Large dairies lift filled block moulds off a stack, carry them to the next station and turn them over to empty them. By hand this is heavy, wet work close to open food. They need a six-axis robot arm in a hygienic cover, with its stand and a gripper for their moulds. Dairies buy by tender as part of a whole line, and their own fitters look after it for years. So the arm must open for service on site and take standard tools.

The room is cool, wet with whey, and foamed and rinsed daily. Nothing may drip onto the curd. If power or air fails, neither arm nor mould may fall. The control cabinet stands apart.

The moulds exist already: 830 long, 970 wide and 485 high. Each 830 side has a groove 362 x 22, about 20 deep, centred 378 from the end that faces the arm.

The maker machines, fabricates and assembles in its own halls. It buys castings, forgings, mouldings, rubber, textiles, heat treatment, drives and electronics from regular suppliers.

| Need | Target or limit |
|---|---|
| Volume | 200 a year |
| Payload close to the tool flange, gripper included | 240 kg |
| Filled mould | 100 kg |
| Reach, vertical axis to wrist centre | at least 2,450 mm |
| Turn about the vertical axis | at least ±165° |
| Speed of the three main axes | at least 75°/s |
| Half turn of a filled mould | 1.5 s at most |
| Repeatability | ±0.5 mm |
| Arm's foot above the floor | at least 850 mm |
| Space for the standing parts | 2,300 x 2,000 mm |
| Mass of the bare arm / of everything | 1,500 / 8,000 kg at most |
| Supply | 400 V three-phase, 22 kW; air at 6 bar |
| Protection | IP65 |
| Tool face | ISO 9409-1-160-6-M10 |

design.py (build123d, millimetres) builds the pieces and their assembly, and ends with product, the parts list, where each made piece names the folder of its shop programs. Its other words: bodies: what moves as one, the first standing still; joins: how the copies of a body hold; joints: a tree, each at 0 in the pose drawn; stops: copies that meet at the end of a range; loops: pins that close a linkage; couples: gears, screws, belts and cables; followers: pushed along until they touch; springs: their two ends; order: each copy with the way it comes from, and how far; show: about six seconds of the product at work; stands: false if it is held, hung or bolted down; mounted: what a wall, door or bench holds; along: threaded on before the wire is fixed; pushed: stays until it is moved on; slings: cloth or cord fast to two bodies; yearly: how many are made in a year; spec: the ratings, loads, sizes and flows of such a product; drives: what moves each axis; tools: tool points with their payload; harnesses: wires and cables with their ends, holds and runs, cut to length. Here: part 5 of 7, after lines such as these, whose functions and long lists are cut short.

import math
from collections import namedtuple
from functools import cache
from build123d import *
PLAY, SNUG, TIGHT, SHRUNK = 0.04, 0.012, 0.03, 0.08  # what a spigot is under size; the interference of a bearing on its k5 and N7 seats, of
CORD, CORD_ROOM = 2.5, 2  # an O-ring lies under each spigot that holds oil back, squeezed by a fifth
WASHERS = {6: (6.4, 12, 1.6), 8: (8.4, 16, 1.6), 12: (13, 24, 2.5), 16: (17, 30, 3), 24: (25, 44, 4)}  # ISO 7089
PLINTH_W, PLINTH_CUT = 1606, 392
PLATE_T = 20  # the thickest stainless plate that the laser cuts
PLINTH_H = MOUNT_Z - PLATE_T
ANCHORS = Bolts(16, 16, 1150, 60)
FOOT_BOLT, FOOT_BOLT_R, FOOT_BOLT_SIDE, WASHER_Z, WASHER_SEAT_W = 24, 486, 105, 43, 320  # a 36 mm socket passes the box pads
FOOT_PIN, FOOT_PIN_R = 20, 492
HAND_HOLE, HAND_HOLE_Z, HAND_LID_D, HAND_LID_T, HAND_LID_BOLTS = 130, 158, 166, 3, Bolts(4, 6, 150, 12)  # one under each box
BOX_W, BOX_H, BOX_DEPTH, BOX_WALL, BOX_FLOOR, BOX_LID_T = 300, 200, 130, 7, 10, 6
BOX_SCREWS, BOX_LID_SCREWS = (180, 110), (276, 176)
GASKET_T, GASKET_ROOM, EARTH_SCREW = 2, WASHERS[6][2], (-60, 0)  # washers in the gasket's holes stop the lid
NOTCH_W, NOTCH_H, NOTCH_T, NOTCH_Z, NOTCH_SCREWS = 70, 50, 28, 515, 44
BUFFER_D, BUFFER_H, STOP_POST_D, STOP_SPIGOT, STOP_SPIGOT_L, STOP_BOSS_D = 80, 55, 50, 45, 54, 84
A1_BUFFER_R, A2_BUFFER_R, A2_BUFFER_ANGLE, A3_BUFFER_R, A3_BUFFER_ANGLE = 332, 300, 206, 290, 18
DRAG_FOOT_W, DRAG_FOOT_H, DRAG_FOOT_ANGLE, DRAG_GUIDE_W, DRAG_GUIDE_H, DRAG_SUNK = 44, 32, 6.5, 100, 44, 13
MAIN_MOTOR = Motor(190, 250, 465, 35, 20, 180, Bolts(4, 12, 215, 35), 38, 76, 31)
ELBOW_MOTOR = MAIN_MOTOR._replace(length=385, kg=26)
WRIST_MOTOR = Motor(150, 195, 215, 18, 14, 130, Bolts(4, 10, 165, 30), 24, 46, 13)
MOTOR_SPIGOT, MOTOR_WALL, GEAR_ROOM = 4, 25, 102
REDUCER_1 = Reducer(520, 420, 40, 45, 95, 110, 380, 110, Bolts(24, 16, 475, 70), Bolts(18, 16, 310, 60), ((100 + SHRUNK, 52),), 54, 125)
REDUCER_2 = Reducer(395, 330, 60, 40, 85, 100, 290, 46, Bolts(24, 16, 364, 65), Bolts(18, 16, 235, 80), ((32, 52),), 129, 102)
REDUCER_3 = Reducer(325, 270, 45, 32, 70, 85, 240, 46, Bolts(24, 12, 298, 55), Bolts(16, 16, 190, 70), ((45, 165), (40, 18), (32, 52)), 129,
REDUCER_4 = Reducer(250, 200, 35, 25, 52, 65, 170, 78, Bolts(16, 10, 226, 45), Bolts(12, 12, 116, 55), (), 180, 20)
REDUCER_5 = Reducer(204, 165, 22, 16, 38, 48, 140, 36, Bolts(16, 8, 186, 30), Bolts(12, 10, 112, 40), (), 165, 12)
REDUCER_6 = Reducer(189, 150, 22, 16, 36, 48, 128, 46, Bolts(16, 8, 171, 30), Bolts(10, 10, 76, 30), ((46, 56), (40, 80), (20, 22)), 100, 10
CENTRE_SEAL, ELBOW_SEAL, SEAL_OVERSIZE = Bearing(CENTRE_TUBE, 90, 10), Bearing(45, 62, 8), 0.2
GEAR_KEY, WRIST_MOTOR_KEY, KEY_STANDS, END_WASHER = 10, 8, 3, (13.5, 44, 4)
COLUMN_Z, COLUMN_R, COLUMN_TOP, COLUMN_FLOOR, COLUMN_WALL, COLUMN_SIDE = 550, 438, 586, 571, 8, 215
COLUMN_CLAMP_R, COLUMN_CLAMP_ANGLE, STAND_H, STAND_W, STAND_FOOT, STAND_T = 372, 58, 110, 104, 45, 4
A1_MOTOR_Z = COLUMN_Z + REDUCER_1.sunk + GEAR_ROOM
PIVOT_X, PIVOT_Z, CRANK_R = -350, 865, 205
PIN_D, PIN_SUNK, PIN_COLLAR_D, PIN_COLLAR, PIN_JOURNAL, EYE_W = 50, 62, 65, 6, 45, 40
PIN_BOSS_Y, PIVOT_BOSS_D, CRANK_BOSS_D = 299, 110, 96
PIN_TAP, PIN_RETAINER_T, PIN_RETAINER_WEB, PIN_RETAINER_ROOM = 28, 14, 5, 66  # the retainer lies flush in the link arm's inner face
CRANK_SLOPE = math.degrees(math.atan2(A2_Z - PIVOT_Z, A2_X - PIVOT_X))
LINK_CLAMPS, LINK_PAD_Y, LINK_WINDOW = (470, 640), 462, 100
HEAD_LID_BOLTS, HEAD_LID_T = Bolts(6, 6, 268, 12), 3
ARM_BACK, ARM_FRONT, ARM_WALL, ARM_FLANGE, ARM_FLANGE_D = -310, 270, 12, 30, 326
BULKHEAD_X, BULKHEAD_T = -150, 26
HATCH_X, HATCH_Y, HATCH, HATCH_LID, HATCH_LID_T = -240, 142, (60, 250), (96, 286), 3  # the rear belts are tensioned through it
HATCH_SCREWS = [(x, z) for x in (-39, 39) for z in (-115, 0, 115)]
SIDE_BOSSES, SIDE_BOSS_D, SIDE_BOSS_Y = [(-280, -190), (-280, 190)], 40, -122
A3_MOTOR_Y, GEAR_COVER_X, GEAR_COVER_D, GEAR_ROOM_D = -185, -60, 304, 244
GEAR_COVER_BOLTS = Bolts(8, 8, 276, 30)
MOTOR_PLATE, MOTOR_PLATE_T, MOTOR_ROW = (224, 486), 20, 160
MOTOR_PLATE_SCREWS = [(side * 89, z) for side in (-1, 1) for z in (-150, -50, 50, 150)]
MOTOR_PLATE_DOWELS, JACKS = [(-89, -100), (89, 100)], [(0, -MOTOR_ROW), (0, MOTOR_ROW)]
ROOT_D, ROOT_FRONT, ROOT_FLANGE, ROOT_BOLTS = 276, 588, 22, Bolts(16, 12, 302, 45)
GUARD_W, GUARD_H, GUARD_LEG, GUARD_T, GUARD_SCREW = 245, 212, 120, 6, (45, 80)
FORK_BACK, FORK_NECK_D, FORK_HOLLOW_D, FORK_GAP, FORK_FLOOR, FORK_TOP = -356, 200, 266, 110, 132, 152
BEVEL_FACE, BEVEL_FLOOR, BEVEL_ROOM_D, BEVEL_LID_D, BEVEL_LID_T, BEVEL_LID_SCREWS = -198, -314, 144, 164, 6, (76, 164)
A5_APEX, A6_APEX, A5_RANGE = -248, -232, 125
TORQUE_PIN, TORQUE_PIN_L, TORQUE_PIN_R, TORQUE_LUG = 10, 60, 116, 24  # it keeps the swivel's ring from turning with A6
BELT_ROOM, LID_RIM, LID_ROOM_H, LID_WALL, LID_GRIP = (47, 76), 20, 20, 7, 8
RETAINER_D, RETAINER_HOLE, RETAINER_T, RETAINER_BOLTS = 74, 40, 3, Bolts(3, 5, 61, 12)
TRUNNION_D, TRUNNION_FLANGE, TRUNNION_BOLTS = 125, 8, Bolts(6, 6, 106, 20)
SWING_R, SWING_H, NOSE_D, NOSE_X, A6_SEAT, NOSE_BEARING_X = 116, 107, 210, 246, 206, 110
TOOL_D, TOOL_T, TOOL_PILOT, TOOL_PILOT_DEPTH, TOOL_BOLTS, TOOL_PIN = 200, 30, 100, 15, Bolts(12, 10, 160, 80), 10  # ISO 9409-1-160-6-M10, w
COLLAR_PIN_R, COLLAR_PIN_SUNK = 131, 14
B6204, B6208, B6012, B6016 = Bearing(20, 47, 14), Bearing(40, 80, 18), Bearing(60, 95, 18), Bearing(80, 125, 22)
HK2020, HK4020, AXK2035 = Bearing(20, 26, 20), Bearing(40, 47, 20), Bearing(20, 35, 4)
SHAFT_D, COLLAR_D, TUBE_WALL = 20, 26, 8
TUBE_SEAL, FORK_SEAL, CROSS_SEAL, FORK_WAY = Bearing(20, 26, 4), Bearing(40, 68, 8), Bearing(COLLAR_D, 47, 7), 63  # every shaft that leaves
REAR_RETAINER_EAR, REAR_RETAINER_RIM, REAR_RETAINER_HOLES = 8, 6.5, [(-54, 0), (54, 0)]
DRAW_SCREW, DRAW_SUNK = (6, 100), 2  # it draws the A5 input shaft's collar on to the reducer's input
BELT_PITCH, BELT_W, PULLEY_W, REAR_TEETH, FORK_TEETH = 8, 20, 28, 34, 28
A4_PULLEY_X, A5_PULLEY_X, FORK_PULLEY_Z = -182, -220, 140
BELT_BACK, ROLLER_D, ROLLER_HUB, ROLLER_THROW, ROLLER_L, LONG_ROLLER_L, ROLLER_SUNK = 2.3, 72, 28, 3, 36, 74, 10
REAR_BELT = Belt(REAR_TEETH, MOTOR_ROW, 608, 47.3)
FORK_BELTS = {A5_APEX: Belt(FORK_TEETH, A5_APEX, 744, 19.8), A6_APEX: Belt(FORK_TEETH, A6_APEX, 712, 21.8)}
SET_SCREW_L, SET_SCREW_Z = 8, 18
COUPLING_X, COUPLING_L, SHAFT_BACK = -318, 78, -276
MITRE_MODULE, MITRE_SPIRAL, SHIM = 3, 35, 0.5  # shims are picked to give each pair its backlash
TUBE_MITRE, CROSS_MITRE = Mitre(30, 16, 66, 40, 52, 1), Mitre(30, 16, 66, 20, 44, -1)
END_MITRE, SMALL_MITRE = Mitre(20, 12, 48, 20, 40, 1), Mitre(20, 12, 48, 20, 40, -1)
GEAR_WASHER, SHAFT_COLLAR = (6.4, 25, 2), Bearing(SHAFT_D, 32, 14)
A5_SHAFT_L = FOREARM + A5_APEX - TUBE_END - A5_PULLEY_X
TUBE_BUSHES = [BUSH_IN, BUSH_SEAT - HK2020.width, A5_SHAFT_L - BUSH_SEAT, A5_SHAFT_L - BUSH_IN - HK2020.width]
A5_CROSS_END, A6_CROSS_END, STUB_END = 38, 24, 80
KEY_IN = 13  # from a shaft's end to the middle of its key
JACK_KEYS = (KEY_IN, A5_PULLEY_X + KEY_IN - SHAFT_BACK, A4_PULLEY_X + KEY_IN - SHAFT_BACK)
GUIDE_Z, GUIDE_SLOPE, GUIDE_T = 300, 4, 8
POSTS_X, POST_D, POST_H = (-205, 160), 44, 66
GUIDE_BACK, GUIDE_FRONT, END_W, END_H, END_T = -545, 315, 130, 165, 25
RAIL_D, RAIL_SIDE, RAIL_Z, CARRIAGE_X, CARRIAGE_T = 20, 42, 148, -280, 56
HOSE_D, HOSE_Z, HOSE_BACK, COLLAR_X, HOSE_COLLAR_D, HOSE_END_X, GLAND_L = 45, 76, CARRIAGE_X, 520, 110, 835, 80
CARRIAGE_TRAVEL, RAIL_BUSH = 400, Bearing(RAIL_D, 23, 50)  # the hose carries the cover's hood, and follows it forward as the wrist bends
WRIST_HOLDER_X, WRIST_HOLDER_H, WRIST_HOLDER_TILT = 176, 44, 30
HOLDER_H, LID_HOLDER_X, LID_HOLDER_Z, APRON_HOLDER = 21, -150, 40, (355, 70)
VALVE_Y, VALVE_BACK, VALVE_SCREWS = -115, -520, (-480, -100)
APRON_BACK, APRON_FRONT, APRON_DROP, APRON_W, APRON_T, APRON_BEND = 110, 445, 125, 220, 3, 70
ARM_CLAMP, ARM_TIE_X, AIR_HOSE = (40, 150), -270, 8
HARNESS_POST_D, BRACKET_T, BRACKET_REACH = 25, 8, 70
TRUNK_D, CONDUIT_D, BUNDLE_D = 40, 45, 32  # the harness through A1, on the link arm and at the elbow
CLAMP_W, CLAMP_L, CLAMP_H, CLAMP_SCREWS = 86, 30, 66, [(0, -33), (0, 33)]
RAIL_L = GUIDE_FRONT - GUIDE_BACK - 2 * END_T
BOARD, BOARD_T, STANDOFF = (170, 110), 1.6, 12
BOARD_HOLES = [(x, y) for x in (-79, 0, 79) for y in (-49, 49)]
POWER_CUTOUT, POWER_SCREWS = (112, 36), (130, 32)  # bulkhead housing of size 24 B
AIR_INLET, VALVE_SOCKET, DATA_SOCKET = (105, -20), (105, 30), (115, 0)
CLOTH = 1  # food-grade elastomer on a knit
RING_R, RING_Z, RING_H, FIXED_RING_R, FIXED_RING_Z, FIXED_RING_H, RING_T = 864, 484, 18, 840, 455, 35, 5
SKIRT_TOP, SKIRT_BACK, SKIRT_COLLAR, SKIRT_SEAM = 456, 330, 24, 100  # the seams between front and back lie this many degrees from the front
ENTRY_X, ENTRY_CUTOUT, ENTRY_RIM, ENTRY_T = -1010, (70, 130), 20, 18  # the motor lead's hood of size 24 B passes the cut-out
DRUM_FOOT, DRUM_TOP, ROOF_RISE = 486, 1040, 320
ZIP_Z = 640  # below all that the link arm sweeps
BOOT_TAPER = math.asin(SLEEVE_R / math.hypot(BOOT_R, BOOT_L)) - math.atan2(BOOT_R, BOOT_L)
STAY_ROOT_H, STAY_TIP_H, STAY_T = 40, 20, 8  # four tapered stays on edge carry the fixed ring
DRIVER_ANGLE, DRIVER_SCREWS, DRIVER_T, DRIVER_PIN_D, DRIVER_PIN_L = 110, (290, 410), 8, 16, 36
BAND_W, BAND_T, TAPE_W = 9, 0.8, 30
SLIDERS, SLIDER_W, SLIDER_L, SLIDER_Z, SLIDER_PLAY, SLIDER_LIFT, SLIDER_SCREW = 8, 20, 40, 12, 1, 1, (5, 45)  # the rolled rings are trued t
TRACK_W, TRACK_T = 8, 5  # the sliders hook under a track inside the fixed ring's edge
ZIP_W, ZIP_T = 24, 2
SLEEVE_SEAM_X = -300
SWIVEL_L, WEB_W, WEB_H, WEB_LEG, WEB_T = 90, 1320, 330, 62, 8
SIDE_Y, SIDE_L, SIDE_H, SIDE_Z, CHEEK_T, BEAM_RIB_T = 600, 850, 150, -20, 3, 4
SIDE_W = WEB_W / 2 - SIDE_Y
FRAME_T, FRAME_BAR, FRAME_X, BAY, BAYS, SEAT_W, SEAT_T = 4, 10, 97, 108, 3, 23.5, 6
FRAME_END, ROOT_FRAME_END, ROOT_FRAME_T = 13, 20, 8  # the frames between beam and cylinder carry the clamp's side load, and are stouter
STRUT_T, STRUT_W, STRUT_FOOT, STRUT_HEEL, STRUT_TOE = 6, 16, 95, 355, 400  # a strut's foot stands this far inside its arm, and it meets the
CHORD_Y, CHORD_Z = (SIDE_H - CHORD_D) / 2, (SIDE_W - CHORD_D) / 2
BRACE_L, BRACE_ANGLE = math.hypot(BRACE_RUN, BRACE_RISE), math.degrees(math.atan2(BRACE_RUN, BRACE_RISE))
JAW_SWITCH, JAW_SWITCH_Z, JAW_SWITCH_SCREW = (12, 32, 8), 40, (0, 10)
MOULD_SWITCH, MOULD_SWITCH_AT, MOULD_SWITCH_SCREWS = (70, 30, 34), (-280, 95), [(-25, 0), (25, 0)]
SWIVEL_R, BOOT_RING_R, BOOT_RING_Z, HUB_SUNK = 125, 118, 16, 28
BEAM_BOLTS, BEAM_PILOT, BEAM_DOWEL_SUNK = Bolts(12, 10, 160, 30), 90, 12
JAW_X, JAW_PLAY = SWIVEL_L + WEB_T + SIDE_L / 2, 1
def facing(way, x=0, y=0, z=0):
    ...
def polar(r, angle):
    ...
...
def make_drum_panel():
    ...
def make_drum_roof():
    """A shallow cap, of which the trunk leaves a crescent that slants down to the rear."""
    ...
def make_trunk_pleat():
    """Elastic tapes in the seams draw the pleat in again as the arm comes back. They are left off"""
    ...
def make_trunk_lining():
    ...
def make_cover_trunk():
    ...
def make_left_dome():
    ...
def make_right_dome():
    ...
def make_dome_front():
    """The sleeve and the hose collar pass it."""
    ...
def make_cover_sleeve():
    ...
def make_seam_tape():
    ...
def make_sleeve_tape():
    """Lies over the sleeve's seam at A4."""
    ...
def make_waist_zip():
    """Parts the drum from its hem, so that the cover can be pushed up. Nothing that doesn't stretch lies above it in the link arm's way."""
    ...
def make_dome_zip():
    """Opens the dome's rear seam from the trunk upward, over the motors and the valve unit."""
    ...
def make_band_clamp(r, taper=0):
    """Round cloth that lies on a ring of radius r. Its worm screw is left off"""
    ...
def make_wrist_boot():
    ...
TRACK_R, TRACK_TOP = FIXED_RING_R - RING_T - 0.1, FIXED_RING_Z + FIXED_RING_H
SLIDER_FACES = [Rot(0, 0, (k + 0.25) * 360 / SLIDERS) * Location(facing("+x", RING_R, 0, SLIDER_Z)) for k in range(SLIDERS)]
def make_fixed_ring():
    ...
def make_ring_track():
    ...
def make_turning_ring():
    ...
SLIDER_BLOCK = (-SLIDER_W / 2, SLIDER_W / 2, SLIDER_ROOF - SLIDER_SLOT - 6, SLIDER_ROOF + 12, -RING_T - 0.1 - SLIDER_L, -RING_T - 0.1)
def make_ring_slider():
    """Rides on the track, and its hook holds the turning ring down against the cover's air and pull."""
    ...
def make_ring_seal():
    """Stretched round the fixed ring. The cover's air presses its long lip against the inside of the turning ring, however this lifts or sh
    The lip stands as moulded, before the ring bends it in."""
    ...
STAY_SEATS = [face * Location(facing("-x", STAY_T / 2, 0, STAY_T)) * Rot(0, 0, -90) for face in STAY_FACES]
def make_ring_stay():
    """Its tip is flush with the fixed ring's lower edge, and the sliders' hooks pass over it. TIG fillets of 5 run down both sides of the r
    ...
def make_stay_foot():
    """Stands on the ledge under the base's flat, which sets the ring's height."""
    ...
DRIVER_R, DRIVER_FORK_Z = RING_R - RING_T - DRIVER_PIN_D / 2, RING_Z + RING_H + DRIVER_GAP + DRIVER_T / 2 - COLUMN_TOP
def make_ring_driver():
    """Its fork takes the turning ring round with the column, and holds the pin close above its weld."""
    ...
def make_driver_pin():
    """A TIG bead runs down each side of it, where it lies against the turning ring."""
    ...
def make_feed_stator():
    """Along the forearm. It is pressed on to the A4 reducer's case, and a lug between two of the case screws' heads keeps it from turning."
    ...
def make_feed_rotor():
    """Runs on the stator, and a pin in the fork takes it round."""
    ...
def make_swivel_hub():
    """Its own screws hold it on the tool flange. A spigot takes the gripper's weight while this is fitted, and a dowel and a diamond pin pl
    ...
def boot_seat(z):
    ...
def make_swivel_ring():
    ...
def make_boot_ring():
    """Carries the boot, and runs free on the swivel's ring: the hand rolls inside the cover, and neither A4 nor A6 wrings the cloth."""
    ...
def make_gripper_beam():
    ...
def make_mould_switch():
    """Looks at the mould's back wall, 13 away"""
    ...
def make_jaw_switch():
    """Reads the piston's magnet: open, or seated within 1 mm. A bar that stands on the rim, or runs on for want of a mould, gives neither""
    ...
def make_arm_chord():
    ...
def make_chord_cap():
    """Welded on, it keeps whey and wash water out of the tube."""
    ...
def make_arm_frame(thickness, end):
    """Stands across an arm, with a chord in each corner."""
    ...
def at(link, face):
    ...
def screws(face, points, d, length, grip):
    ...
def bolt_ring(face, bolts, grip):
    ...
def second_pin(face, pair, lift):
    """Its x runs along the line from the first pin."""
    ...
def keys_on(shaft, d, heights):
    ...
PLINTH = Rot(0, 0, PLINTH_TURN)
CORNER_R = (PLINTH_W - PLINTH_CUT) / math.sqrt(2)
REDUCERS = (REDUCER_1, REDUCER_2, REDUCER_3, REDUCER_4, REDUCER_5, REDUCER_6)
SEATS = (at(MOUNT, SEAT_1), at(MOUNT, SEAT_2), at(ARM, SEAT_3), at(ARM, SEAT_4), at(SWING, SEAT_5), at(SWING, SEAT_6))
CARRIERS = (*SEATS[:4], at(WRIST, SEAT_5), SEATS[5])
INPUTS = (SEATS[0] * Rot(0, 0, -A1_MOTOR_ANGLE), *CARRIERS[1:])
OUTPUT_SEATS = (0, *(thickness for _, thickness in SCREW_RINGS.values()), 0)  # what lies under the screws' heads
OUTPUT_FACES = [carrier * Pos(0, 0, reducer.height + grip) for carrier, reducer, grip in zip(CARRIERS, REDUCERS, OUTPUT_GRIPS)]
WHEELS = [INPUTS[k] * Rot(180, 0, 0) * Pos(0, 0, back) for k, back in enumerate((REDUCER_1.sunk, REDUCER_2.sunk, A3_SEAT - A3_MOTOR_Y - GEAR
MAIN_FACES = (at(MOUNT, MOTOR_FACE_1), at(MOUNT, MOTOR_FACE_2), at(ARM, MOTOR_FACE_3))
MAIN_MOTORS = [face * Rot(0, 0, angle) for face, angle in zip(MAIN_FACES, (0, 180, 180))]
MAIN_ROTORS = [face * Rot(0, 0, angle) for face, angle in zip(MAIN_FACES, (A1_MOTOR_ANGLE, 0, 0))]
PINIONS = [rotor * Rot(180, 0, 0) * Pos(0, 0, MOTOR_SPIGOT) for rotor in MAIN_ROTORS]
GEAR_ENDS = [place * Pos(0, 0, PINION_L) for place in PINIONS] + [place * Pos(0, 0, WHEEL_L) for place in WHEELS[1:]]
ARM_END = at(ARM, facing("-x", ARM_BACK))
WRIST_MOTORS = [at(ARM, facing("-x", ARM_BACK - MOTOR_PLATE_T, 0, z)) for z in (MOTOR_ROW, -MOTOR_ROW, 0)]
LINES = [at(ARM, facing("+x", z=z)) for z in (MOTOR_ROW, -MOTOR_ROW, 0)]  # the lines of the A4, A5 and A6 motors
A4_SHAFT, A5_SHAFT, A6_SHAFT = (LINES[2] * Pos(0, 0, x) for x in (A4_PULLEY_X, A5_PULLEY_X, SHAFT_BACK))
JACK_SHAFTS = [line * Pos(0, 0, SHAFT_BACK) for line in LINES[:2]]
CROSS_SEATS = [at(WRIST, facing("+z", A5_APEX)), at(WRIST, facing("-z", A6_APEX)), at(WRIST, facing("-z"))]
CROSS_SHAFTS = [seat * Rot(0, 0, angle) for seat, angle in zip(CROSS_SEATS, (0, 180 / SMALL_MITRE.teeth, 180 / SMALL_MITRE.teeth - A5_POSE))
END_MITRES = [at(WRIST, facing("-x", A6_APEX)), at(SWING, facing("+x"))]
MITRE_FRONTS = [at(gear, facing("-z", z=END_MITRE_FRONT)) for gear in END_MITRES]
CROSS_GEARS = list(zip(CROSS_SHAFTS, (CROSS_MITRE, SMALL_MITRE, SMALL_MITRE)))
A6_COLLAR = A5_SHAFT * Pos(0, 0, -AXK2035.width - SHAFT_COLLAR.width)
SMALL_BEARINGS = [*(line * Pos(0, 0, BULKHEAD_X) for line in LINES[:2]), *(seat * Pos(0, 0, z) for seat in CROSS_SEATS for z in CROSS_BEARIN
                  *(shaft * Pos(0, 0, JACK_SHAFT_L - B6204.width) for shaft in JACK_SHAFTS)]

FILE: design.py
MIDDLE_BEARINGS = [at(ARM, ELBOW_BEARING_FACE.offset(-B6208.width)), at(WRIST, facing("-x", BEVEL_FLOOR)), at(SWING, facing("+x", NOSE_BEARING_X))]
KEYS = [place for shaft, d, heights in [(JACK_SHAFTS[0], SHAFT_D, JACK_KEYS[::2]), (JACK_SHAFTS[1], SHAFT_D, JACK_KEYS[:2]), (A4_SHAFT, B6012.bore, A4_KEYS),
                                        (A5_SHAFT, B6208.bore, A5_KEYS), (A6_SHAFT, SHAFT_D, A6_KEYS),
                                        *((shaft, SHAFT_D, (end + KEY_IN, CROSS_TOP - KEY_IN)) for shaft, end in zip((*CROSS_SHAFTS, WRIST), (A5_CROSS_END, A6_CROSS_END, A6_CROSS_END, STUB_END)))]
        for place in keys_on(shaft, d, heights)]
JACK_PULLEYS = [line * Pos(0, 0, x) for line, x in zip(LINES, (A4_PULLEY_X, A5_PULLEY_X))]
FORK_PULLEYS = [shaft * Pos(0, 0, FORK_PULLEY_Z) for shaft in (*CROSS_SHAFTS, WRIST)]
PULLEY_BORES = [*((place, SHAFT_D) for place in JACK_PULLEYS), (A4_SHAFT, B6012.bore), (A5_SHAFT, B6208.bore), *((place, SHAFT_D) for place in FORK_PULLEYS)]
SET_SCREWS = [*(at(place, facing("-x", -d / 2 - SET_SCREW_L, 0, SET_SCREW_Z)) for place, d in PULLEY_BORES), *(at(shaft, hub_screw(gear)) for shaft, gear in CROSS_GEARS),
              at(A6_COLLAR, facing("-x", -SHAFT_D / 2 - SET_SCREW_L, 0, SHAFT_COLLAR.width / 2))]
REAR_BELTS = [JACK_PULLEYS[0] * Rot(0, 0, -90), A5_SHAFT * Rot(0, 0, -90)]
A4_ROLLER, A5_ROLLER = (place * Rot(0, 0, 90) for place in places(at(ARM, facing("-x", BULKHEAD_X)), REAR_ROLLERS))
ROLLERS = [A4_ROLLER, *(at(WRIST, facing(way)) * Pos(*roller_screw(belt), FORK_FLOOR) for way, belt in zip(("+z", "-z"), FORK_BELTS.values()))]
BELT_LIDS = [at(WRIST, facing("+z", z=FORK_TOP)), at(WRIST, facing("-z", z=-FORK_TOP))]
BALANCER_PINS = [at(MOUNT, PIVOT_FACE), at(SHOULDER, CRANK_FACE)]
PIN_RETAINER = at(SHOULDER, CRANK_BACK.offset(-PIN_RETAINER_T))
BALANCER = MOUNT * Pos(PIVOT_X, PIN_BOSS_Y + PIN_COLLAR + EYE_W / 2 + 0.2, PIVOT_Z) * Rot(0, -CRANK_SLOPE, 0)
BUFFERS = [at(MOUNT, BUFFER_FACE_2), at(ARM, BUFFER_FACE_3), at(MOUNT, BUFFER_FACE_1)]
DRAG = at(MOUNT, DRAG_FACE)
GAUGES = [at(MOUNT, GAUGE_FACE_1), at(SHOULDER, GAUGE_FACE_2), at(ARM, GAUGE_FACE_3), at(WRIST, GAUGE_FACE_4), at(WRIST, GAUGE_FACE_5)]
NOTCH_BLOCKS = [MOUNT * NOTCH_FACE, ARM * NOTCH_FACE_4]
BEVEL_LID = at(WRIST, facing("+x", BEVEL_FACE))
OIL_PLUGS = [*(place for face, plugs in zip(MAIN_FACES, (PLUGS_1, PLUGS_2, PLUGS_3)) for place in places(face, plugs)), *places(CARRIERS[0], A1_DRAIN, REDUCER_1.height),
             *places(BEVEL_LID, BEVEL_PLUGS, BEVEL_LID_T), *(SWING * face for face in SWING_PLUG_FACES), *places(CARRIERS[2], A3_PORTS, REDUCER_3.height)]
LINERS = [CARRIERS[0] * Pos(0, 0, REDUCER_1.height), MOUNT * Pos(0, 0, A1_MOTOR_Z - 4)]
BOXES = [MOUNT * face for face in BOX_FACES]
BOX_LIDS = [box * Pos(0, 0, BOX_DEPTH + GASKET_ROOM) for box in BOXES]
EARTH_POINTS = [*(box * Pos(*EARTH_SCREW, BOX_FLOOR) for box in BOXES), at(MOUNT, BASE_EARTH_FACE), at(SHOULDER, LINK_EARTH_FACE)]
BOARD_SIDE = BOX_LIDS[1] * Rot(180, 0, 0)
ELBOW_BRACKET = BUFFERS[1] * Rot(0, 0, -A3_BUFFER_ANGLE) * Pos(-BRACKET_REACH, 0, LINK_PAD_Y - BRACKET_T - COLUMN_SIDE)

CLAMPS = [MOUNT * BASE_CLAMP_FACE, MOUNT * STAND_FACE * Pos(0, 0, STAND_H), *(SHOULDER * face for face in LINK_CLAMP_FACES),
          ELBOW_BRACKET * Pos(0, 0, BRACKET_T), GUIDE * Pos(*ARM_CLAMP, GUIDE_T)]
GUARD = MAIN_MOTORS[2] * Pos(0, 0, ELBOW_MOTOR.length)
RAIL_STARTS = places(at(GUIDE, facing("+x", GUIDE_BACK + END_T)), RAILS)
VALVE = GUIDE * Pos(0, VALVE_Y, GUIDE_T)
HOSE_NIPPLE = at(GUIDE, facing("-x", GUIDE_BACK, 0, HOSE_Z))
STOP_ROD = at(GUIDE, facing("-x", GUIDE_FRONT - END_T, 0, RAIL_Z))
LINE_HOLDERS = [GUIDE * Pos(*APRON_HOLDER) * Rot(0, 0, 90), at(BELT_LIDS[0], LID_HOLDER_FACE)]
WRIST_HOLDER = at(SWING, WRIST_HOLDER_FACE)
TURNING_RING = MOUNT * Pos(0, 0, RING_Z)
SLIDER_SEATS = [at(TURNING_RING * face, facing("-z", z=SLIDER_BLOCK[4])) for face in SLIDER_FACES]
TOOL_FACE = at(TOOL, facing("+x"))
BEAM_FACE = TOOL_FACE * Pos(0, 0, SWIVEL_L + WEB_T)
GRIPPER_SIDES = [at(TOOL, facing(way, JAW_X, y, SIDE_Z)) for way, y in (("-y", SIDE_Y), ("+y", -SIDE_Y))]
JAW_SWITCHES = [at(side, JAW_SWITCH_FACE) for side in GRIPPER_SIDES]
CHEEKS = [at(TOOL, facing("-y", SWIVEL_L + (WEB_T - WEB_LEG) / 2, y)) * Rot(0, 0, -90) for y in (WEB_W / 2 + CHEEK_T, -WEB_W / 2)]
TRUSSES = [side * Pos(0, 0, -SIDE_W / 2) for side in GRIPPER_SIDES]
CHORDS = [place for truss in TRUSSES for place in places(at(truss, facing("+x", -SIDE_L / 2)), corners(2 * CHORD_Y, 2 * CHORD_Z))]
FRAMES = [at(truss, facing("+x", FRAME_X + k * BAY - FRAME_T / 2)) for truss in TRUSSES for k in range(BAYS + 1)]
ROOT_FRAMES = [at(truss, facing("+x", -FRAME_X - k * BAY - ROOT_FRAME_T / 2)) for truss in TRUSSES for k in range(BAYS)]
STRUTS = [at(side, facing("-y", -SIDE_L / 2, y + STRUT_T / 2)) for side in GRIPPER_SIDES for y in (-CHORD_Y, CHORD_Y)]
BRACES = [at(truss, facing("+y", side * (FRAME_X + (k + 0.5) * BAY), 0, z)) * Rot(0, 0, 90 + 90 * side * (-1) ** k) * Rot(0, BRACE_ANGLE, 0)
          for truss in TRUSSES for z in (-CHORD_Z, CHORD_Z) for side in (-1, 1) for k in range(BAYS)]
BEAM_RIBS = [at(TOOL, facing("-y", SWIVEL_L, side * (SIDE_Y - STRUT_FOOT) + BEAM_RIB_T / 2)) * Rot(0, 0, 90) for side in (1, -1)]


def main_bearings(k):
    bearing, heights = main_bearing(REDUCERS[k])
    return [SEATS[k] * Pos(0, 0, z) * make_ring(*bearing) for z in heights]


def case_screws(k):
    return bolt_ring(SEATS[k], REDUCERS[k].case_bolts, REDUCERS[k].flange)


def output_screws(k):
    return bolt_ring(OUTPUT_FACES[k], REDUCERS[k].output_bolts, OUTPUT_SEATS[k])


def o_ring(face, spigot, length):
    return face * Pos(0, 0, -length - CORD_ROOM / 2) * make_o_ring(spigot)


def spread(locations, piece):
    return [place * piece for place in locations]


if __name__ == "__main__":
    assembly = Compound(children=[
        PLINTH * make_plinth(),  # Plinth-1
        *spread([at(PLINTH * Rot(0, 0, 90 * k), facing("+x", PLINTH_W / 2)) for k in range(4)], make_tile_panel(PLINTH_W - 2 * PLINTH_CUT)),  # Side tiles
        *spread([at(PLINTH * Rot(0, 0, 90 * k + 45), facing("+x", CORNER_R)) for k in range(4)], make_tile_panel(PLINTH_CUT * math.sqrt(2))),  # Corner tiles
        PLINTH * Pos(0, 0, PLINTH_H) * make_plinth_plate(),  # Plinth plate-1
        *spread(places(MOUNT, ring(ANCHORS)), make_hex_bolt(ANCHORS.d, ANCHORS.length)),  # Anchor bolt
        MOUNT * Pos(*FOOT_PINS[0], -PLATE_T) * make_ring(0, FOOT_PIN, 60, 2),  # Locating pin-1
        second_pin(MOUNT, FOOT_PINS, -PLATE_T) * make_diamond_pin(FOOT_PIN, 60, PLATE_T),  # Base diamond pin-1
        MOUNT * make_base(),  # Base-1
        *spread(places(MOUNT, FOOT_BOLTS, WASHER_Z), make_ring(*WASHERS[FOOT_BOLT])),  # Foot washer
        *spread(places(MOUNT, FOOT_BOLTS, WASHER_Z + 4), make_hex_bolt(FOOT_BOLT, 120)),  # Foot bolt
        NOTCH_BLOCKS[0] * make_notch_block(),  # Notch block-1
        NOTCH_BLOCKS[1] * make_wrist_notch_block(),  # Wrist notch block-1
        *[screw for face in NOTCH_BLOCKS for screw in screws(face, NOTCH_HOLES, 8, 40, NOTCH_T)],  # Notch screw
        DRAG * make_drag_stop(),  # Drag stop-1
        DRAG * make_drag_guide(),  # Drag guide-1
        *screws(DRAG, DRAG_SCREWS, 12, 50, DRAG_GUIDE_H - DRAG_SUNK),  # Drag guide screw
        *spread([MOUNT * face for face in HAND_FACES], make_hand_lid()),  # Hand lid
        *[screw for face in HAND_FACES for screw in bolt_ring(MOUNT * face, HAND_LID_BOLTS, HAND_LID_T)],  # Hand lid screw
        *spread(LINERS, make_tube_liner()),  # Tube liner
        *spread(BOXES, make_box()),  # Box
        *[screw for box in BOXES for screw in screws(box, corners(*BOX_SCREWS), 8, 25, BOX_FLOOR)],  # Box screw
        *spread(EARTH_POINTS, make_ring(*WASHERS[8])),  # Earth washer
        *[place * Pos(0, 0, WASHERS[8][2]) * make_cap_screw(8, 10) for place in EARTH_POINTS],  # Earth screw
        *spread([lid * Pos(0, 0, -(GASKET_T + GASKET_ROOM) / 2) for lid in BOX_LIDS], make_box_gasket()),  # Box gasket
        *spread([place for box in BOXES for place in places(box, corners(*BOX_LID_SCREWS), BOX_DEPTH)], make_ring(*WASHERS[6])),  # Gasket stop
        BOX_LIDS[0] * make_connector_lid(),  # Connector lid-1
        BOX_LIDS[1] * make_converter_lid(),  # Converter lid-1
        *[screw for lid in BOX_LIDS for screw in screws(lid, corners(*BOX_LID_SCREWS), 6, 20, BOX_LID_T)],  # Box lid screw
        BOX_LIDS[0] * Pos(0, 0, BOX_LID_T) * make_power_socket(),  # Power socket-1
        *screws(BOX_LIDS[0], corners(*POWER_SCREWS), 5, 10, BOX_LID_T + 4),  # Socket screw
        BOX_LIDS[0] * Pos(*AIR_INLET, BOX_LID_T) * make_panel_fitting(15, 18),  # Air inlet-1
        BOX_LIDS[0] * Pos(*VALVE_SOCKET, BOX_LID_T) * make_panel_fitting(16, 16),  # Valve socket-1
        BOX_LIDS[1] * Pos(*DATA_SOCKET, BOX_LID_T) * make_panel_fitting(20, 22),  # Data socket-1
        *spread(places(BOARD_SIDE, BOARD_HOLES), make_standoff()),  # Standoff
        BOARD_SIDE * Pos(0, 0, STANDOFF) * make_converter_board(),  # Converter board-1
        *screws(BOARD_SIDE, BOARD_HOLES, 3, 6, STANDOFF + BOARD_T),  # Board screw

        MOUNT * make_column(),  # Column-1
        *spread(GAUGES, make_gauge_cartridge()),  # Gauge cartridge
        SHOULDER * make_link_arm(),  # Link arm-1
        at(SHOULDER, HEAD_FACE) * make_head_lid(),  # Head lid-1
        *bolt_ring(at(SHOULDER, HEAD_FACE), HEAD_LID_BOLTS, HEAD_LID_T),  # Head lid screw
        ARM * make_forearm_housing(),  # Forearm housing-1
        at(ARM, GEAR_COVER_FACE) * make_elbow_gear_cover(),  # Elbow gear cover-1
        o_ring(at(ARM, GEAR_COVER_FACE), GEAR_ROOM_D + 6, 5),  # Gear cover O-ring-1
        *bolt_ring(at(ARM, GEAR_COVER_FACE), GEAR_COVER_BOLTS, MOTOR_WALL - 10),  # Gear cover screw
        ARM_END * make_motor_plate(),  # Motor plate-1
        *screws(ARM_END, MOTOR_PLATE_SCREWS, 10, 35, MOTOR_PLATE_T),  # Motor plate screw
        ARM_END * Pos(*MOTOR_PLATE_DOWELS[0], -15) * make_ring(0, 10, 30, 1),  # Plate dowel-1
        second_pin(ARM_END, MOTOR_PLATE_DOWELS, -15) * make_diamond_pin(10, 30, 15),  # Plate diamond pin-1
        at(ARM, HATCH_FACE) * make_hatch_lid(),  # Hatch lid-1
        *screws(at(ARM, HATCH_FACE), HATCH_SCREWS, 6, 12, HATCH_LID_T),  # Hatch screw
        *screws(at(ARM, SIDE_BOSS_FACE), SIDE_BOSSES, 12, 20, 0),  # Blanking screw
        ARM * make_wrist_root(),  # Wrist root-1
        *spread(places(at(ARM, facing("+x", ARM_FRONT)), ring(ROOT_BOLTS), ROOT_FLANGE), make_ring(*WASHERS[12])),  # Root washer
        *bolt_ring(at(ARM, facing("+x", ARM_FRONT)), ROOT_BOLTS, ROOT_FLANGE + WASHERS[12][2]),  # Root screw
        WRIST * make_fork(),  # Fork-1
        LINES[2] * make_feed_stator(),  # Feed stator-1
        LINES[2] * make_feed_rotor(),  # Feed rotor-1
        at(WRIST, COLLAR_PIN_FACE.offset(-COLLAR_PIN_SUNK)) * make_ring(0, TORQUE_PIN, 30, 1),  # Collar pin-1
        BEVEL_LID * make_bevel_lid(),  # Bevel lid-1
        *screws(BEVEL_LID, corners(*BEVEL_LID_SCREWS), 6, 16, BEVEL_LID_T),  # Bevel lid screw
        *spread(BELT_LIDS, make_belt_lid()),  # Belt lid
        *[screw for lid in BELT_LIDS for screw in screws(lid, LID_SCREWS, 6, 20, LID_GRIP)],  # Belt lid screw
        SWING * make_swing_housing(),  # Swing housing-1
        CROSS_SEATS[2] * make_trunnion(),  # Trunnion-1
        *bolt_ring(CROSS_SEATS[2], TRUNNION_BOLTS, FORK_FLOOR),  # Trunnion screw
        TOOL_FACE * make_tool_flange(),  # Tool flange-1
        second_pin(CARRIERS[5], [(0, 0), *A6_DOWEL], REDUCER_6.height - 10) * make_diamond_pin(8, 20, 10),  # Flange diamond pin-1
        *spread(BUFFERS, make_buffer()),  # Buffer
        *spread(BUFFERS, make_stop_post()),  # Stop post
        *spread([WRIST * face for face in A5_BUFFER_FACES], make_wrist_buffer()),  # Wrist buffer
        *spread(OIL_PLUGS, make_oil_plug()),  # Oil plug

        BALANCER * make_balancer_barrel(),  # Balancer barrel-1
        BALANCER * make_balancer_rod(),  # Balancer rod-1
        *spread(BALANCER_PINS, make_balancer_pin()),  # Balancer pin
        *spread([pin * Pos(0, 0, PIN_TOP) for pin in BALANCER_PINS], make_pin_cap()),  # Pin cap
        PIN_RETAINER * make_pin_retainer(),  # Pin retainer-1
        *spread([*(pin * Pos(0, 0, PIN_TOP + 6) for pin in BALANCER_PINS), PIN_RETAINER * Pos(0, 0, PIN_RETAINER_WEB)], make_cap_screw(12, 25)),  # Pin screw

        *spread(MAIN_MOTORS[:2], make_motor_housing(MAIN_MOTOR)),  # Main motor housing
        *spread(MAIN_MOTORS[:2], make_motor_stator(MAIN_MOTOR)),  # Main motor stator
        *spread(MAIN_MOTORS[:2], make_motor_brake(MAIN_MOTOR)),  # Main motor brake
        *spread(MAIN_MOTORS[:2], make_motor_resolver(MAIN_MOTOR)),  # Main motor resolver
        *spread(MAIN_ROTORS[:2], make_motor_rotor(MAIN_MOTOR)),  # Main motor rotor
        MAIN_MOTORS[2] * make_motor_housing(ELBOW_MOTOR),  # Elbow motor housing-1
        MAIN_MOTORS[2] * make_motor_stator(ELBOW_MOTOR),  # Elbow motor stator-1
        MAIN_MOTORS[2] * make_motor_brake(ELBOW_MOTOR),  # Elbow motor brake-1
        MAIN_MOTORS[2] * make_motor_resolver(ELBOW_MOTOR),  # Elbow motor resolver-1
        MAIN_ROTORS[2] * make_motor_rotor(ELBOW_MOTOR),  # Elbow motor rotor-1
        *[o_ring(face, MAIN_MOTOR.spigot, MOTOR_SPIGOT) for face in MAIN_FACES],  # Motor O-ring
        *[screw for face in MAIN_FACES for screw in bolt_ring(face, MAIN_MOTOR.bolts, MAIN_MOTOR.flange)],  # Main motor screw
        *spread(WRIST_MOTORS, make_motor_housing(WRIST_MOTOR)),  # Wrist motor housing
        *spread(WRIST_MOTORS, make_motor_stator(WRIST_MOTOR)),  # Wrist motor stator
        *spread(WRIST_MOTORS, make_motor_brake(WRIST_MOTOR)),  # Wrist motor brake
        *spread(WRIST_MOTORS, make_motor_resolver(WRIST_MOTOR)),  # Wrist motor resolver
        *spread(WRIST_MOTORS, make_motor_rotor(WRIST_MOTOR)),  # Wrist motor rotor
        *[screw for face in WRIST_MOTORS for screw in bolt_ring(face, WRIST_MOTOR.bolts, WRIST_MOTOR.flange)],  # Wrist motor screw
        GUARD * make_plug_guard(),  # Plug guard-1
        *screws(GUARD, GUARD_HOLES, 6, 16, GUARD_T),  # Guard screw
        *spread(PINIONS, make_pinion()),  # Pinion
        WHEELS[0] * make_centre_wheel(),  # Centre wheel-1
        *spread(WHEELS[1:], make_input_wheel()),  # Input wheel
        *spread(GEAR_ENDS, make_ring(*END_WASHER)),  # End washer
        *[end * Pos(0, 0, END_WASHER[2]) * make_cap_screw(12, 25) for end in GEAR_ENDS],  # End screw
        MOUNT * Pos(0, 0, A1_MOTOR_Z - MOTOR_WALL) * make_ring(*CENTRE_SEAL._replace(d=CENTRE_SEAL.d + SEAL_OVERSIZE)),  # Centre seal-1
        *spread([at(ARM, face.offset(-ELBOW_SEAL.width - 1)) for face in ELBOW_SEAL_FACES], make_ring(*ELBOW_SEAL._replace(d=ELBOW_SEAL.d + SEAL_OVERSIZE))),  # Elbow seal

        SEATS[0] * make_reducer_case(REDUCER_1),  # A1 reducer case-1
        CARRIERS[0] * make_reducer_carrier(REDUCER_1),  # A1 reducer carrier-1
        INPUTS[0] * make_reducer_input(REDUCER_1),  # A1 reducer input-1
        *main_bearings(0),  # A1 main bearing
        o_ring(SEATS[0], REDUCER_1.spigot, REDUCER_1.sunk),  # A1 O-ring-1
        *case_screws(0),  # A1 case screw
        *output_screws(0),  # A1 output screw
        SEATS[1] * make_reducer_case(REDUCER_2),  # A2 reducer case-1
        CARRIERS[1] * make_reducer_carrier(REDUCER_2),  # A2 reducer carrier-1
        INPUTS[1] * make_reducer_input(REDUCER_2),  # A2 reducer input-1
        *main_bearings(1),  # A2 main bearing
        o_ring(SEATS[1], REDUCER_2.spigot, REDUCER_2.sunk),  # A2 O-ring-1
        *case_screws(1),  # A2 case screw
        OUTPUT_FACES[1] * make_a2_screw_ring(),  # A2 screw ring-1
        *output_screws(1),  # A2 output screw
        SEATS[2] * make_reducer_case(REDUCER_3),  # A3 reducer case-1
        CARRIERS[2] * make_reducer_carrier(REDUCER_3),  # A3 reducer carrier-1
        INPUTS[2] * make_reducer_input(REDUCER_3),  # A3 reducer input-1
        *main_bearings(2),  # A3 main bearing
        o_ring(SEATS[2], REDUCER_3.spigot, REDUCER_3.sunk),  # A3 O-ring-1
        *case_screws(2),  # A3 case screw
        OUTPUT_FACES[2] * make_a3_screw_ring(),  # A3 screw ring-1
        *output_screws(2),  # A3 output screw
        SEATS[3] * make_reducer_case(REDUCER_4),  # A4 reducer case-1
        CARRIERS[3] * make_reducer_carrier(REDUCER_4),  # A4 reducer carrier-1
        INPUTS[3] * make_reducer_input(REDUCER_4),  # A4 reducer input-1
        *main_bearings(3),  # A4 main bearing
        o_ring(SEATS[3], REDUCER_4.spigot, REDUCER_4.sunk),  # A4 O-ring-1
        *case_screws(3),  # A4 case screw
        OUTPUT_FACES[3] * make_a4_screw_ring(),  # A4 screw ring-1
        *output_screws(3),  # A4 output screw
        SEATS[4] * make_reducer_case(REDUCER_5),  # A5 reducer case-1
        CARRIERS[4] * make_reducer_carrier(REDUCER_5),  # A5 reducer carrier-1
        INPUTS[4] * make_reducer_input(REDUCER_5),  # A5 reducer input-1
        *main_bearings(4),  # A5 main bearing
        o_ring(SEATS[4], REDUCER_5.spigot, REDUCER_5.sunk),  # A5 O-ring-1
        *case_screws(4),  # A5 case screw
        OUTPUT_FACES[4] * make_a5_screw_ring(),  # A5 screw ring-1
        *output_screws(4),  # A5 output screw
        SEATS[5] * make_reducer_case(REDUCER_6),  # A6 reducer case-1
        CARRIERS[5] * make_reducer_carrier(REDUCER_6),  # A6 reducer carrier-1
        INPUTS[5] * make_reducer_input(REDUCER_6),  # A6 reducer input-1
        *main_bearings(5),  # A6 main bearing
        o_ring(SEATS[5], REDUCER_6.spigot, REDUCER_6.sunk),  # A6 O-ring-1
        *case_screws(5),  # A6 case screw
        *output_screws(5),  # A6 output screw
        CARRIERS[4] * Pos(*A5_DOWELS[0], REDUCER_5.height - 10) * make_ring(0, 8, 30, 0.8),  # Carrier dowel-1
        second_pin(CARRIERS[4], A5_DOWELS, REDUCER_5.height - 10) * make_diamond_pin(8, 30, 10),  # Carrier diamond pin-1

        A4_SHAFT * make_a4_shaft(),  # A4 shaft-1
        A5_SHAFT * make_a5_shaft(),  # A5 shaft-1
        A6_SHAFT * make_a6_shaft(),  # A6 shaft-1
        *spread(JACK_SHAFTS, make_jack_shaft()),  # Jack shaft
        *spread([line * Pos(0, 0, COUPLING_X) for line in LINES], make_coupling()),  # Coupling
        *spread(JACK_PULLEYS, make_pulley(REAR_TEETH, SHAFT_D, True)),  # Jack pulley
        A4_SHAFT * make_pulley(REAR_TEETH, B6012.bore, False),  # A4 pulley-1
        A5_SHAFT * make_pulley(REAR_TEETH, B6208.bore, False),  # A5 pulley-1
        *spread(REAR_BELTS, make_belt(REAR_BELT)),  # Rear belt
        CROSS_SHAFTS[0] * make_a5_cross_shaft(),  # A5 cross shaft-1
        *spread(CROSS_SHAFTS[1:], make_a6_cross_shaft()),  # A6 cross shaft
        WRIST * make_a5_input_shaft(),  # A5 input shaft-1
        WRIST * Pos(0, 0, CROSS_TOP - DRAW_SUNK) * make_cap_screw(*DRAW_SCREW),  # Draw screw-1
        CROSS_SHAFTS[0] * make_a5_spacer(),  # A5 spacer-1
        *spread(CROSS_SHAFTS[1:], make_a6_spacer()),  # A6 spacer

        at(WRIST, facing("-x", A5_APEX)) * make_mitre_gear(TUBE_MITRE),  # Tube mitre gear-1
        CROSS_SHAFTS[0] * make_mitre_gear(CROSS_MITRE),  # Cross mitre gear-1
        *spread(CROSS_SHAFTS[1:], make_mitre_gear(SMALL_MITRE)),  # Small mitre gear
        *spread(END_MITRES, make_mitre_gear(END_MITRE)),  # End mitre gear
        *spread([shaft * Pos(0, 0, gear.back) for shaft, gear in (*CROSS_GEARS, (END_MITRES[0], END_MITRE))], make_ring(SHAFT_D + 0.1, 28, SHIM, 0.1)),  # Gear shim
        *spread(MITRE_FRONTS, make_ring(*GEAR_WASHER)),  # Gear washer
        *[front * Pos(0, 0, GEAR_WASHER[2]) * make_cap_screw(6, 14) for front in MITRE_FRONTS],  # Gear screw
        A5_SHAFT * Pos(0, 0, CLIP_Z) * make_circlip(),  # Circlip-1
        A6_COLLAR * make_shaft_collar(),  # Shaft collar-1
        *spread(FORK_PULLEYS[:2], make_pulley(FORK_TEETH, SHAFT_D, True)),  # Fork pulley
        *spread(FORK_PULLEYS[2:], make_pulley(FORK_TEETH, SHAFT_D, False)),  # Plain pulley
        *spread(SET_SCREWS, make_set_screw()),  # Set screw
        *spread(ROLLERS, make_tension_roller(ROLLER_L)),  # Tension roller
        *[roller * Pos(0, 0, ROLLER_L - ROLLER_SUNK) * make_cap_screw(10, 45) for roller in ROLLERS],  # Roller screw
        A5_ROLLER * make_tension_roller(LONG_ROLLER_L),  # Long tension roller-1
        A5_ROLLER * Pos(0, 0, LONG_ROLLER_L - ROLLER_SUNK) * make_cap_screw(10, 90),  # Long roller screw-1
        WRIST * Pos(0, 0, FORK_PULLEY_Z) * make_belt(FORK_BELTS[A5_APEX]),  # A5 belt-1
        CROSS_SEATS[2] * Pos(0, 0, FORK_PULLEY_Z) * make_belt(FORK_BELTS[A6_APEX]),  # A6 belt-1
        *spread(KEYS, make_key()),  # Key
        *spread([seat * Pos(0, 0, FORK_FLOOR) for seat in CROSS_SEATS], make_bearing_retainer()),  # Bearing retainer
        *[screw for seat in CROSS_SEATS for screw in bolt_ring(seat, RETAINER_BOLTS, FORK_FLOOR + RETAINER_T)],  # Retainer screw
        *spread([ARM * seat for seat in BULKHEAD_SEATS[:2]], make_jack_retainer()),  # Jack retainer
        ARM * BULKHEAD_SEATS[2] * make_a4_retainer(),  # A4 retainer-1
        *[screw for seat in BULKHEAD_SEATS for screw in screws(ARM * seat, REAR_RETAINER_HOLES, 6, 16, RETAINER_T)],  # Rear retainer screw
        *spread([seat * Pos(0, 0, CROSS_BEARINGS[1] - CROSS_SEAL.width) for seat in CROSS_SEATS], make_shaft_seal(CROSS_SEAL)),  # Cross shaft seal
        at(WRIST, facing("-x", FORK_SEAL_FACE.origin.X - 1)) * make_shaft_seal(FORK_SEAL),  # Fork seal-1
        *spread([at(A5_SHAFT, facing("+z", z=0.5)), at(A5_SHAFT, facing("-z", z=A5_SHAFT_L - 0.5))], make_shaft_seal(TUBE_SEAL)),  # Tube seal
        *spread(SMALL_BEARINGS, make_outer_ring(B6204)),  # Bearing 6204 outer
        *spread(SMALL_BEARINGS, make_inner_ring(B6204)),  # Bearing 6204 inner
        *spread(MIDDLE_BEARINGS, make_outer_ring(B6208)),  # Bearing 6208 outer
        *spread(MIDDLE_BEARINGS, make_inner_ring(B6208)),  # Bearing 6208 inner
        LINES[2] * Pos(0, 0, BULKHEAD_X) * make_outer_ring(B6012),  # Bearing 6012 outer-1
        LINES[2] * Pos(0, 0, BULKHEAD_X) * make_inner_ring(B6012),  # Bearing 6012 inner-1
        WRIST * Pos(0, 0, -SWING_H) * make_outer_ring(B6016),  # Bearing 6016 outer-1
        WRIST * Pos(0, 0, -SWING_H) * make_inner_ring(B6016),  # Bearing 6016 inner-1
        A4_SHAFT * make_ring(HK4020.bore + PLAY, HK4020.d + TIGHT, HK4020.width),  # Large needle bush-1
        *[A5_SHAFT * Pos(0, 0, z) * make_ring(HK2020.bore + PLAY, HK2020.d + TIGHT, HK2020.width) for z in TUBE_BUSHES],  # Small needle bush
        *[A5_SHAFT * Pos(0, 0, z) * make_ring(AXK2035.bore + PLAY, AXK2035.d, AXK2035.width) for z in (A5_SHAFT_L, -AXK2035.width)],  # Thrust bearing

        MOUNT * STAND_FACE * make_clamp_stand(),  # Clamp stand-1
        *screws(MOUNT * STAND_FACE, STAND_HOLES, 8, 20, STAND_T),  # Stand screw
        BUFFERS[1] * Pos(0, 0, BUFFER_H) * make_harness_post(),  # Harness post-1
        ELBOW_BRACKET * make_harness_bracket(),  # Harness bracket-1
        *screws(ELBOW_BRACKET, [(BRACKET_REACH, 0)], 10, 25, BRACKET_T),  # Bracket screw
        *spread(CLAMPS[:2], make_harness_clamp(TRUNK_D)),  # Trunk clamp
        *spread(CLAMPS[2:4], make_harness_clamp(CONDUIT_D)),  # Conduit clamp
        *spread(CLAMPS[4:], make_harness_clamp(BUNDLE_D)),  # Bundle clamp
        *[screw for clamp in CLAMPS for screw in screws(clamp, CLAMP_SCREWS, 6, 75, CLAMP_H)],  # Clamp screw
        *spread(places(at(CLAMPS[1], facing("-z")), CLAMP_SCREWS, STAND_T), make_nut(6)),  # Clamp nut
        *spread([ARM * face for face in POST_FACES], make_guide_post()),  # Guide post
        GUIDE * make_guide_plate(),  # Guide plate-1
        *screws(GUIDE, [(x, 0) for x in POSTS_X], 10, 25, GUIDE_T),  # Post screw
        *spread([GUIDE * Pos(x, 0, 0) for x in END_PLATES_X], make_guide_end()),  # Guide end
        GUIDE * make_guide_apron(),  # Guide apron-1
        *spread([at(GUIDE, facing("-y", y=y)) for y in (APRON_W / 2, APRON_T - APRON_W / 2)], make_apron_cheek()),  # Apron cheek
        *[screw for feet, grip in ((END_FEET[:2], 0), (END_FEET[2:], APRON_T)) for screw in screws(at(GUIDE, facing("-z")), feet, 8, 25, grip)],  # Guide end screw
        *spread(RAIL_STARTS, make_guide_rail()),  # Guide rail
        *[start * end * make_cap_screw(8, 40) for start in RAIL_STARTS for end in (Location(facing("-z", z=-END_T)), Pos(0, 0, RAIL_L + END_T))],  # Rail screw
        *spread(RAIL_STARTS, make_stop_tube()),  # Stop tube
        *spread([start * Pos(0, 0, RAIL_L - SPRING_L) for start in RAIL_STARTS], make_return_spring()),  # Return spring
        GUIDE * Pos(CARRIAGE_X, 0, 0) * make_hose_carriage(),  # Hose carriage-1
        *spread([start * Pos(0, 0, STOP_TUBE_L) for start in RAIL_STARTS], make_ring(RAIL_D + PLAY, RAIL_BUSH.d + TIGHT, RAIL_BUSH.width)),  # Rail bush
        HOSE_NIPPLE * make_hose_nipple(),  # Hose nipple-1
        STOP_ROD * make_stop_rod(),  # Stop rod-1
        at(STOP_ROD, facing("-z", z=-END_T)) * make_cap_screw(8, 40),  # Stop rod screw-1
        at(GUIDE, facing("+x", GUIDE_FRONT, 0, HOSE_Z)) * make_hose_socket(),  # Hose socket-1
        at(GUIDE, facing("-x", CARRIAGE_BACK, 0, HOSE_Z)) * make_hose_bellows(),  # Hose bellows-1
        *spread(LINE_HOLDERS, make_line_holder(HOLDER_H)),  # Guide line holder
        at(GUIDE, facing("-z", *APRON_HOLDER, -APRON_T)) * make_nut(8),  # Holder nut-1
        WRIST_HOLDER * make_line_holder(WRIST_HOLDER_H, WRIST_HOLDER_TILT),  # Wrist line holder-1
        GUIDE * make_protective_hose(),  # Protective hose-1
        at(GUIDE, facing("+x", COLLAR_X - 45, 0, HOSE_Z)) * make_hose_collar(),  # Hose collar-1
        at(GUIDE, HOSE_END.offset(-GLAND_L)) * make_hose_gland(),  # Hose gland-1
        VALVE * make_valve_unit(),  # Valve unit-1
        *screws(VALVE, [(x, 0) for x in VALVE_SCREWS], 6, 50, 42),  # Valve screw

        MOUNT * Pos(0, 0, FIXED_RING_Z) * make_fixed_ring(),  # Fixed ring-1
        MOUNT * Pos(0, 0, TRACK_TOP - TRACK_T) * make_ring_track(),  # Ring track-1
        TURNING_RING * make_turning_ring(),  # Turning ring-1
        *spread([TURNING_RING * face for face in SLIDER_FACES], make_ring_slider()),  # Ring slider
        *spread(SLIDER_SEATS, make_cap_screw(*SLIDER_SCREW)),  # Slider screw
        *spread([MOUNT * face for face in STAY_FACES], make_stay_foot()),  # Stay foot
        *spread([MOUNT * seat for seat in STAY_SEATS], make_ring_stay()),  # Ring stay
        *[screw for face in STAY_FACES for screw in screws(MOUNT * face, STAY_HOLES, 8, 20, STAY_T)],  # Stay screw
        TURNING_RING * make_ring_seal(),  # Ring seal-1
        MOUNT * DRIVER_FACE * make_ring_driver(),  # Ring driver-1
        *screws(MOUNT * DRIVER_FACE, DRIVER_HOLES, 8, 30, DRIVER_T),  # Driver screw
        TURNING_RING * Pos(*polar(DRIVER_R, DRIVER_ANGLE), 10) * make_driver_pin(),  # Driver pin-1
        MOUNT * make_skirt_front(),  # Skirt front-1
        MOUNT * make_skirt_back(),  # Skirt back-1
        MOUNT * make_skirt_floor(),  # Skirt floor-1
        MOUNT * Pos(ENTRY_X, 0, CLOTH) * make_cable_entry(),  # Cable entry-1
        *spread([MOUNT, MOUNT * Rot(0, 0, 180)], make_skirt_collar()),  # Skirt collar
        MOUNT * Pos(0, 0, SKIRT_TOP + SKIRT_COLLAR - BAND_W - 2) * make_band_clamp(FIXED_RING_R),  # Skirt band-1
        *spread([MOUNT, MOUNT * Rot(0, 0, 180)], make_drum_hem()),  # Drum hem
        *spread([MOUNT, MOUNT * Rot(0, 0, 180)], make_drum_panel()),  # Drum panel
        MOUNT * Pos(0, 0, DRUM_FOOT + 4) * make_band_clamp(RING_R),  # Drum band-1
        MOUNT * Pos(0, 0, DRUM_TOP) * make_drum_roof(),  # Drum roof-1
        MOUNT * make_trunk_lining(),  # Trunk lining-1
        MOUNT * make_trunk_pleat(),  # Trunk pleat-1
        MOUNT * make_cover_trunk(),  # Cover trunk-1
        MOUNT * Pos(0, 0, ZIP_Z - ZIP_W / 2) * make_waist_zip(),  # Waist zip-1
        MOUNT * DOME * Rot(0, 0, 180) * make_dome_zip(),  # Dome zip-1
        MOUNT * DOME * make_left_dome(),  # Left dome-1
        MOUNT * DOME * make_right_dome(),  # Right dome-1
        MOUNT * DOME * make_dome_front(),  # Dome front-1
        WRIST * make_cover_sleeve(),  # Cover sleeve-1
        WRIST * make_seam_tape(),  # Seam tape-1
        at(WRIST, facing("+x", SLEEVE_SEAM_X)) * make_sleeve_tape(),  # Sleeve tape-1
        WRIST * make_wrist_boot(),  # Wrist boot-1
        TOOL_FACE * Pos(0, 0, BOOT_RING_Z + 2) * make_band_clamp(boot_seat(BOOT_RING_Z + 2), BOOT_TAPER),  # Boot band-1

        TOOL_FACE * Pos(*TOOL_HOLES[0], -10) * make_ring(0, TOOL_PIN, 20, 1),  # Tool dowel-1
        at(SWING, TORQUE_FACE.offset(-14)) * make_ring(0, TORQUE_PIN, TORQUE_PIN_L, 1),  # Torque pin-1
        TOOL_FACE * make_swivel_hub(),  # Swivel hub-1
        TOOL_FACE * make_swivel_ring(),  # Swivel ring-1
        TOOL_FACE * make_boot_ring(),  # Boot ring-1
        TOOL_FACE * Pos(*BEAM_DOWELS[0], SWIVEL_L - BEAM_DOWEL_SUNK) * make_ring(0, TOOL_PIN, 20, 1),  # Beam dowel-1
        second_pin(TOOL_FACE, BEAM_DOWELS, SWIVEL_L - BEAM_DOWEL_SUNK) * make_diamond_pin(TOOL_PIN, 20, BEAM_DOWEL_SUNK),  # Beam diamond pin-1
        TOOL_FACE * Pos(0, 0, SWIVEL_L) * Rot(0, 0, 90) * make_gripper_beam(),  # Gripper beam-1
        *screws(TOOL_FACE, TOOL_HOLES[1:], TOOL_BOLTS.d, TOOL_BOLTS.length, SWIVEL_L - HUB_SUNK),  # Tool screw
        *screws(BEAM_FACE, BEAM_HOLES, BEAM_BOLTS.d, BEAM_BOLTS.length, 0),  # Beam screw
        BEAM_FACE * Pos(*MOULD_SWITCH_AT) * make_mould_switch(),  # Mould switch-1
        *screws(at(BEAM_FACE, facing("-z", *MOULD_SWITCH_AT)), MOULD_SWITCH_SCREWS, 6, 16, WEB_T),  # Mould switch screw
        *spread(JAW_SWITCHES, make_jaw_switch()),  # Jaw switch
        *[screw for switch in JAW_SWITCHES for screw in screws(switch, [JAW_SWITCH_SCREW], 3, 12, JAW_SWITCH[2])],  # Jaw switch screw
        *spread(CHORDS, make_arm_chord()),  # Arm chord
        *spread([chord * Pos(0, 0, SIDE_L) for chord in CHORDS], make_chord_cap()),  # Chord cap
        *spread(FRAMES, make_arm_frame(FRAME_T, FRAME_END)),  # Arm frame
        *spread(ROOT_FRAMES, make_arm_frame(ROOT_FRAME_T, ROOT_FRAME_END)),  # Root frame
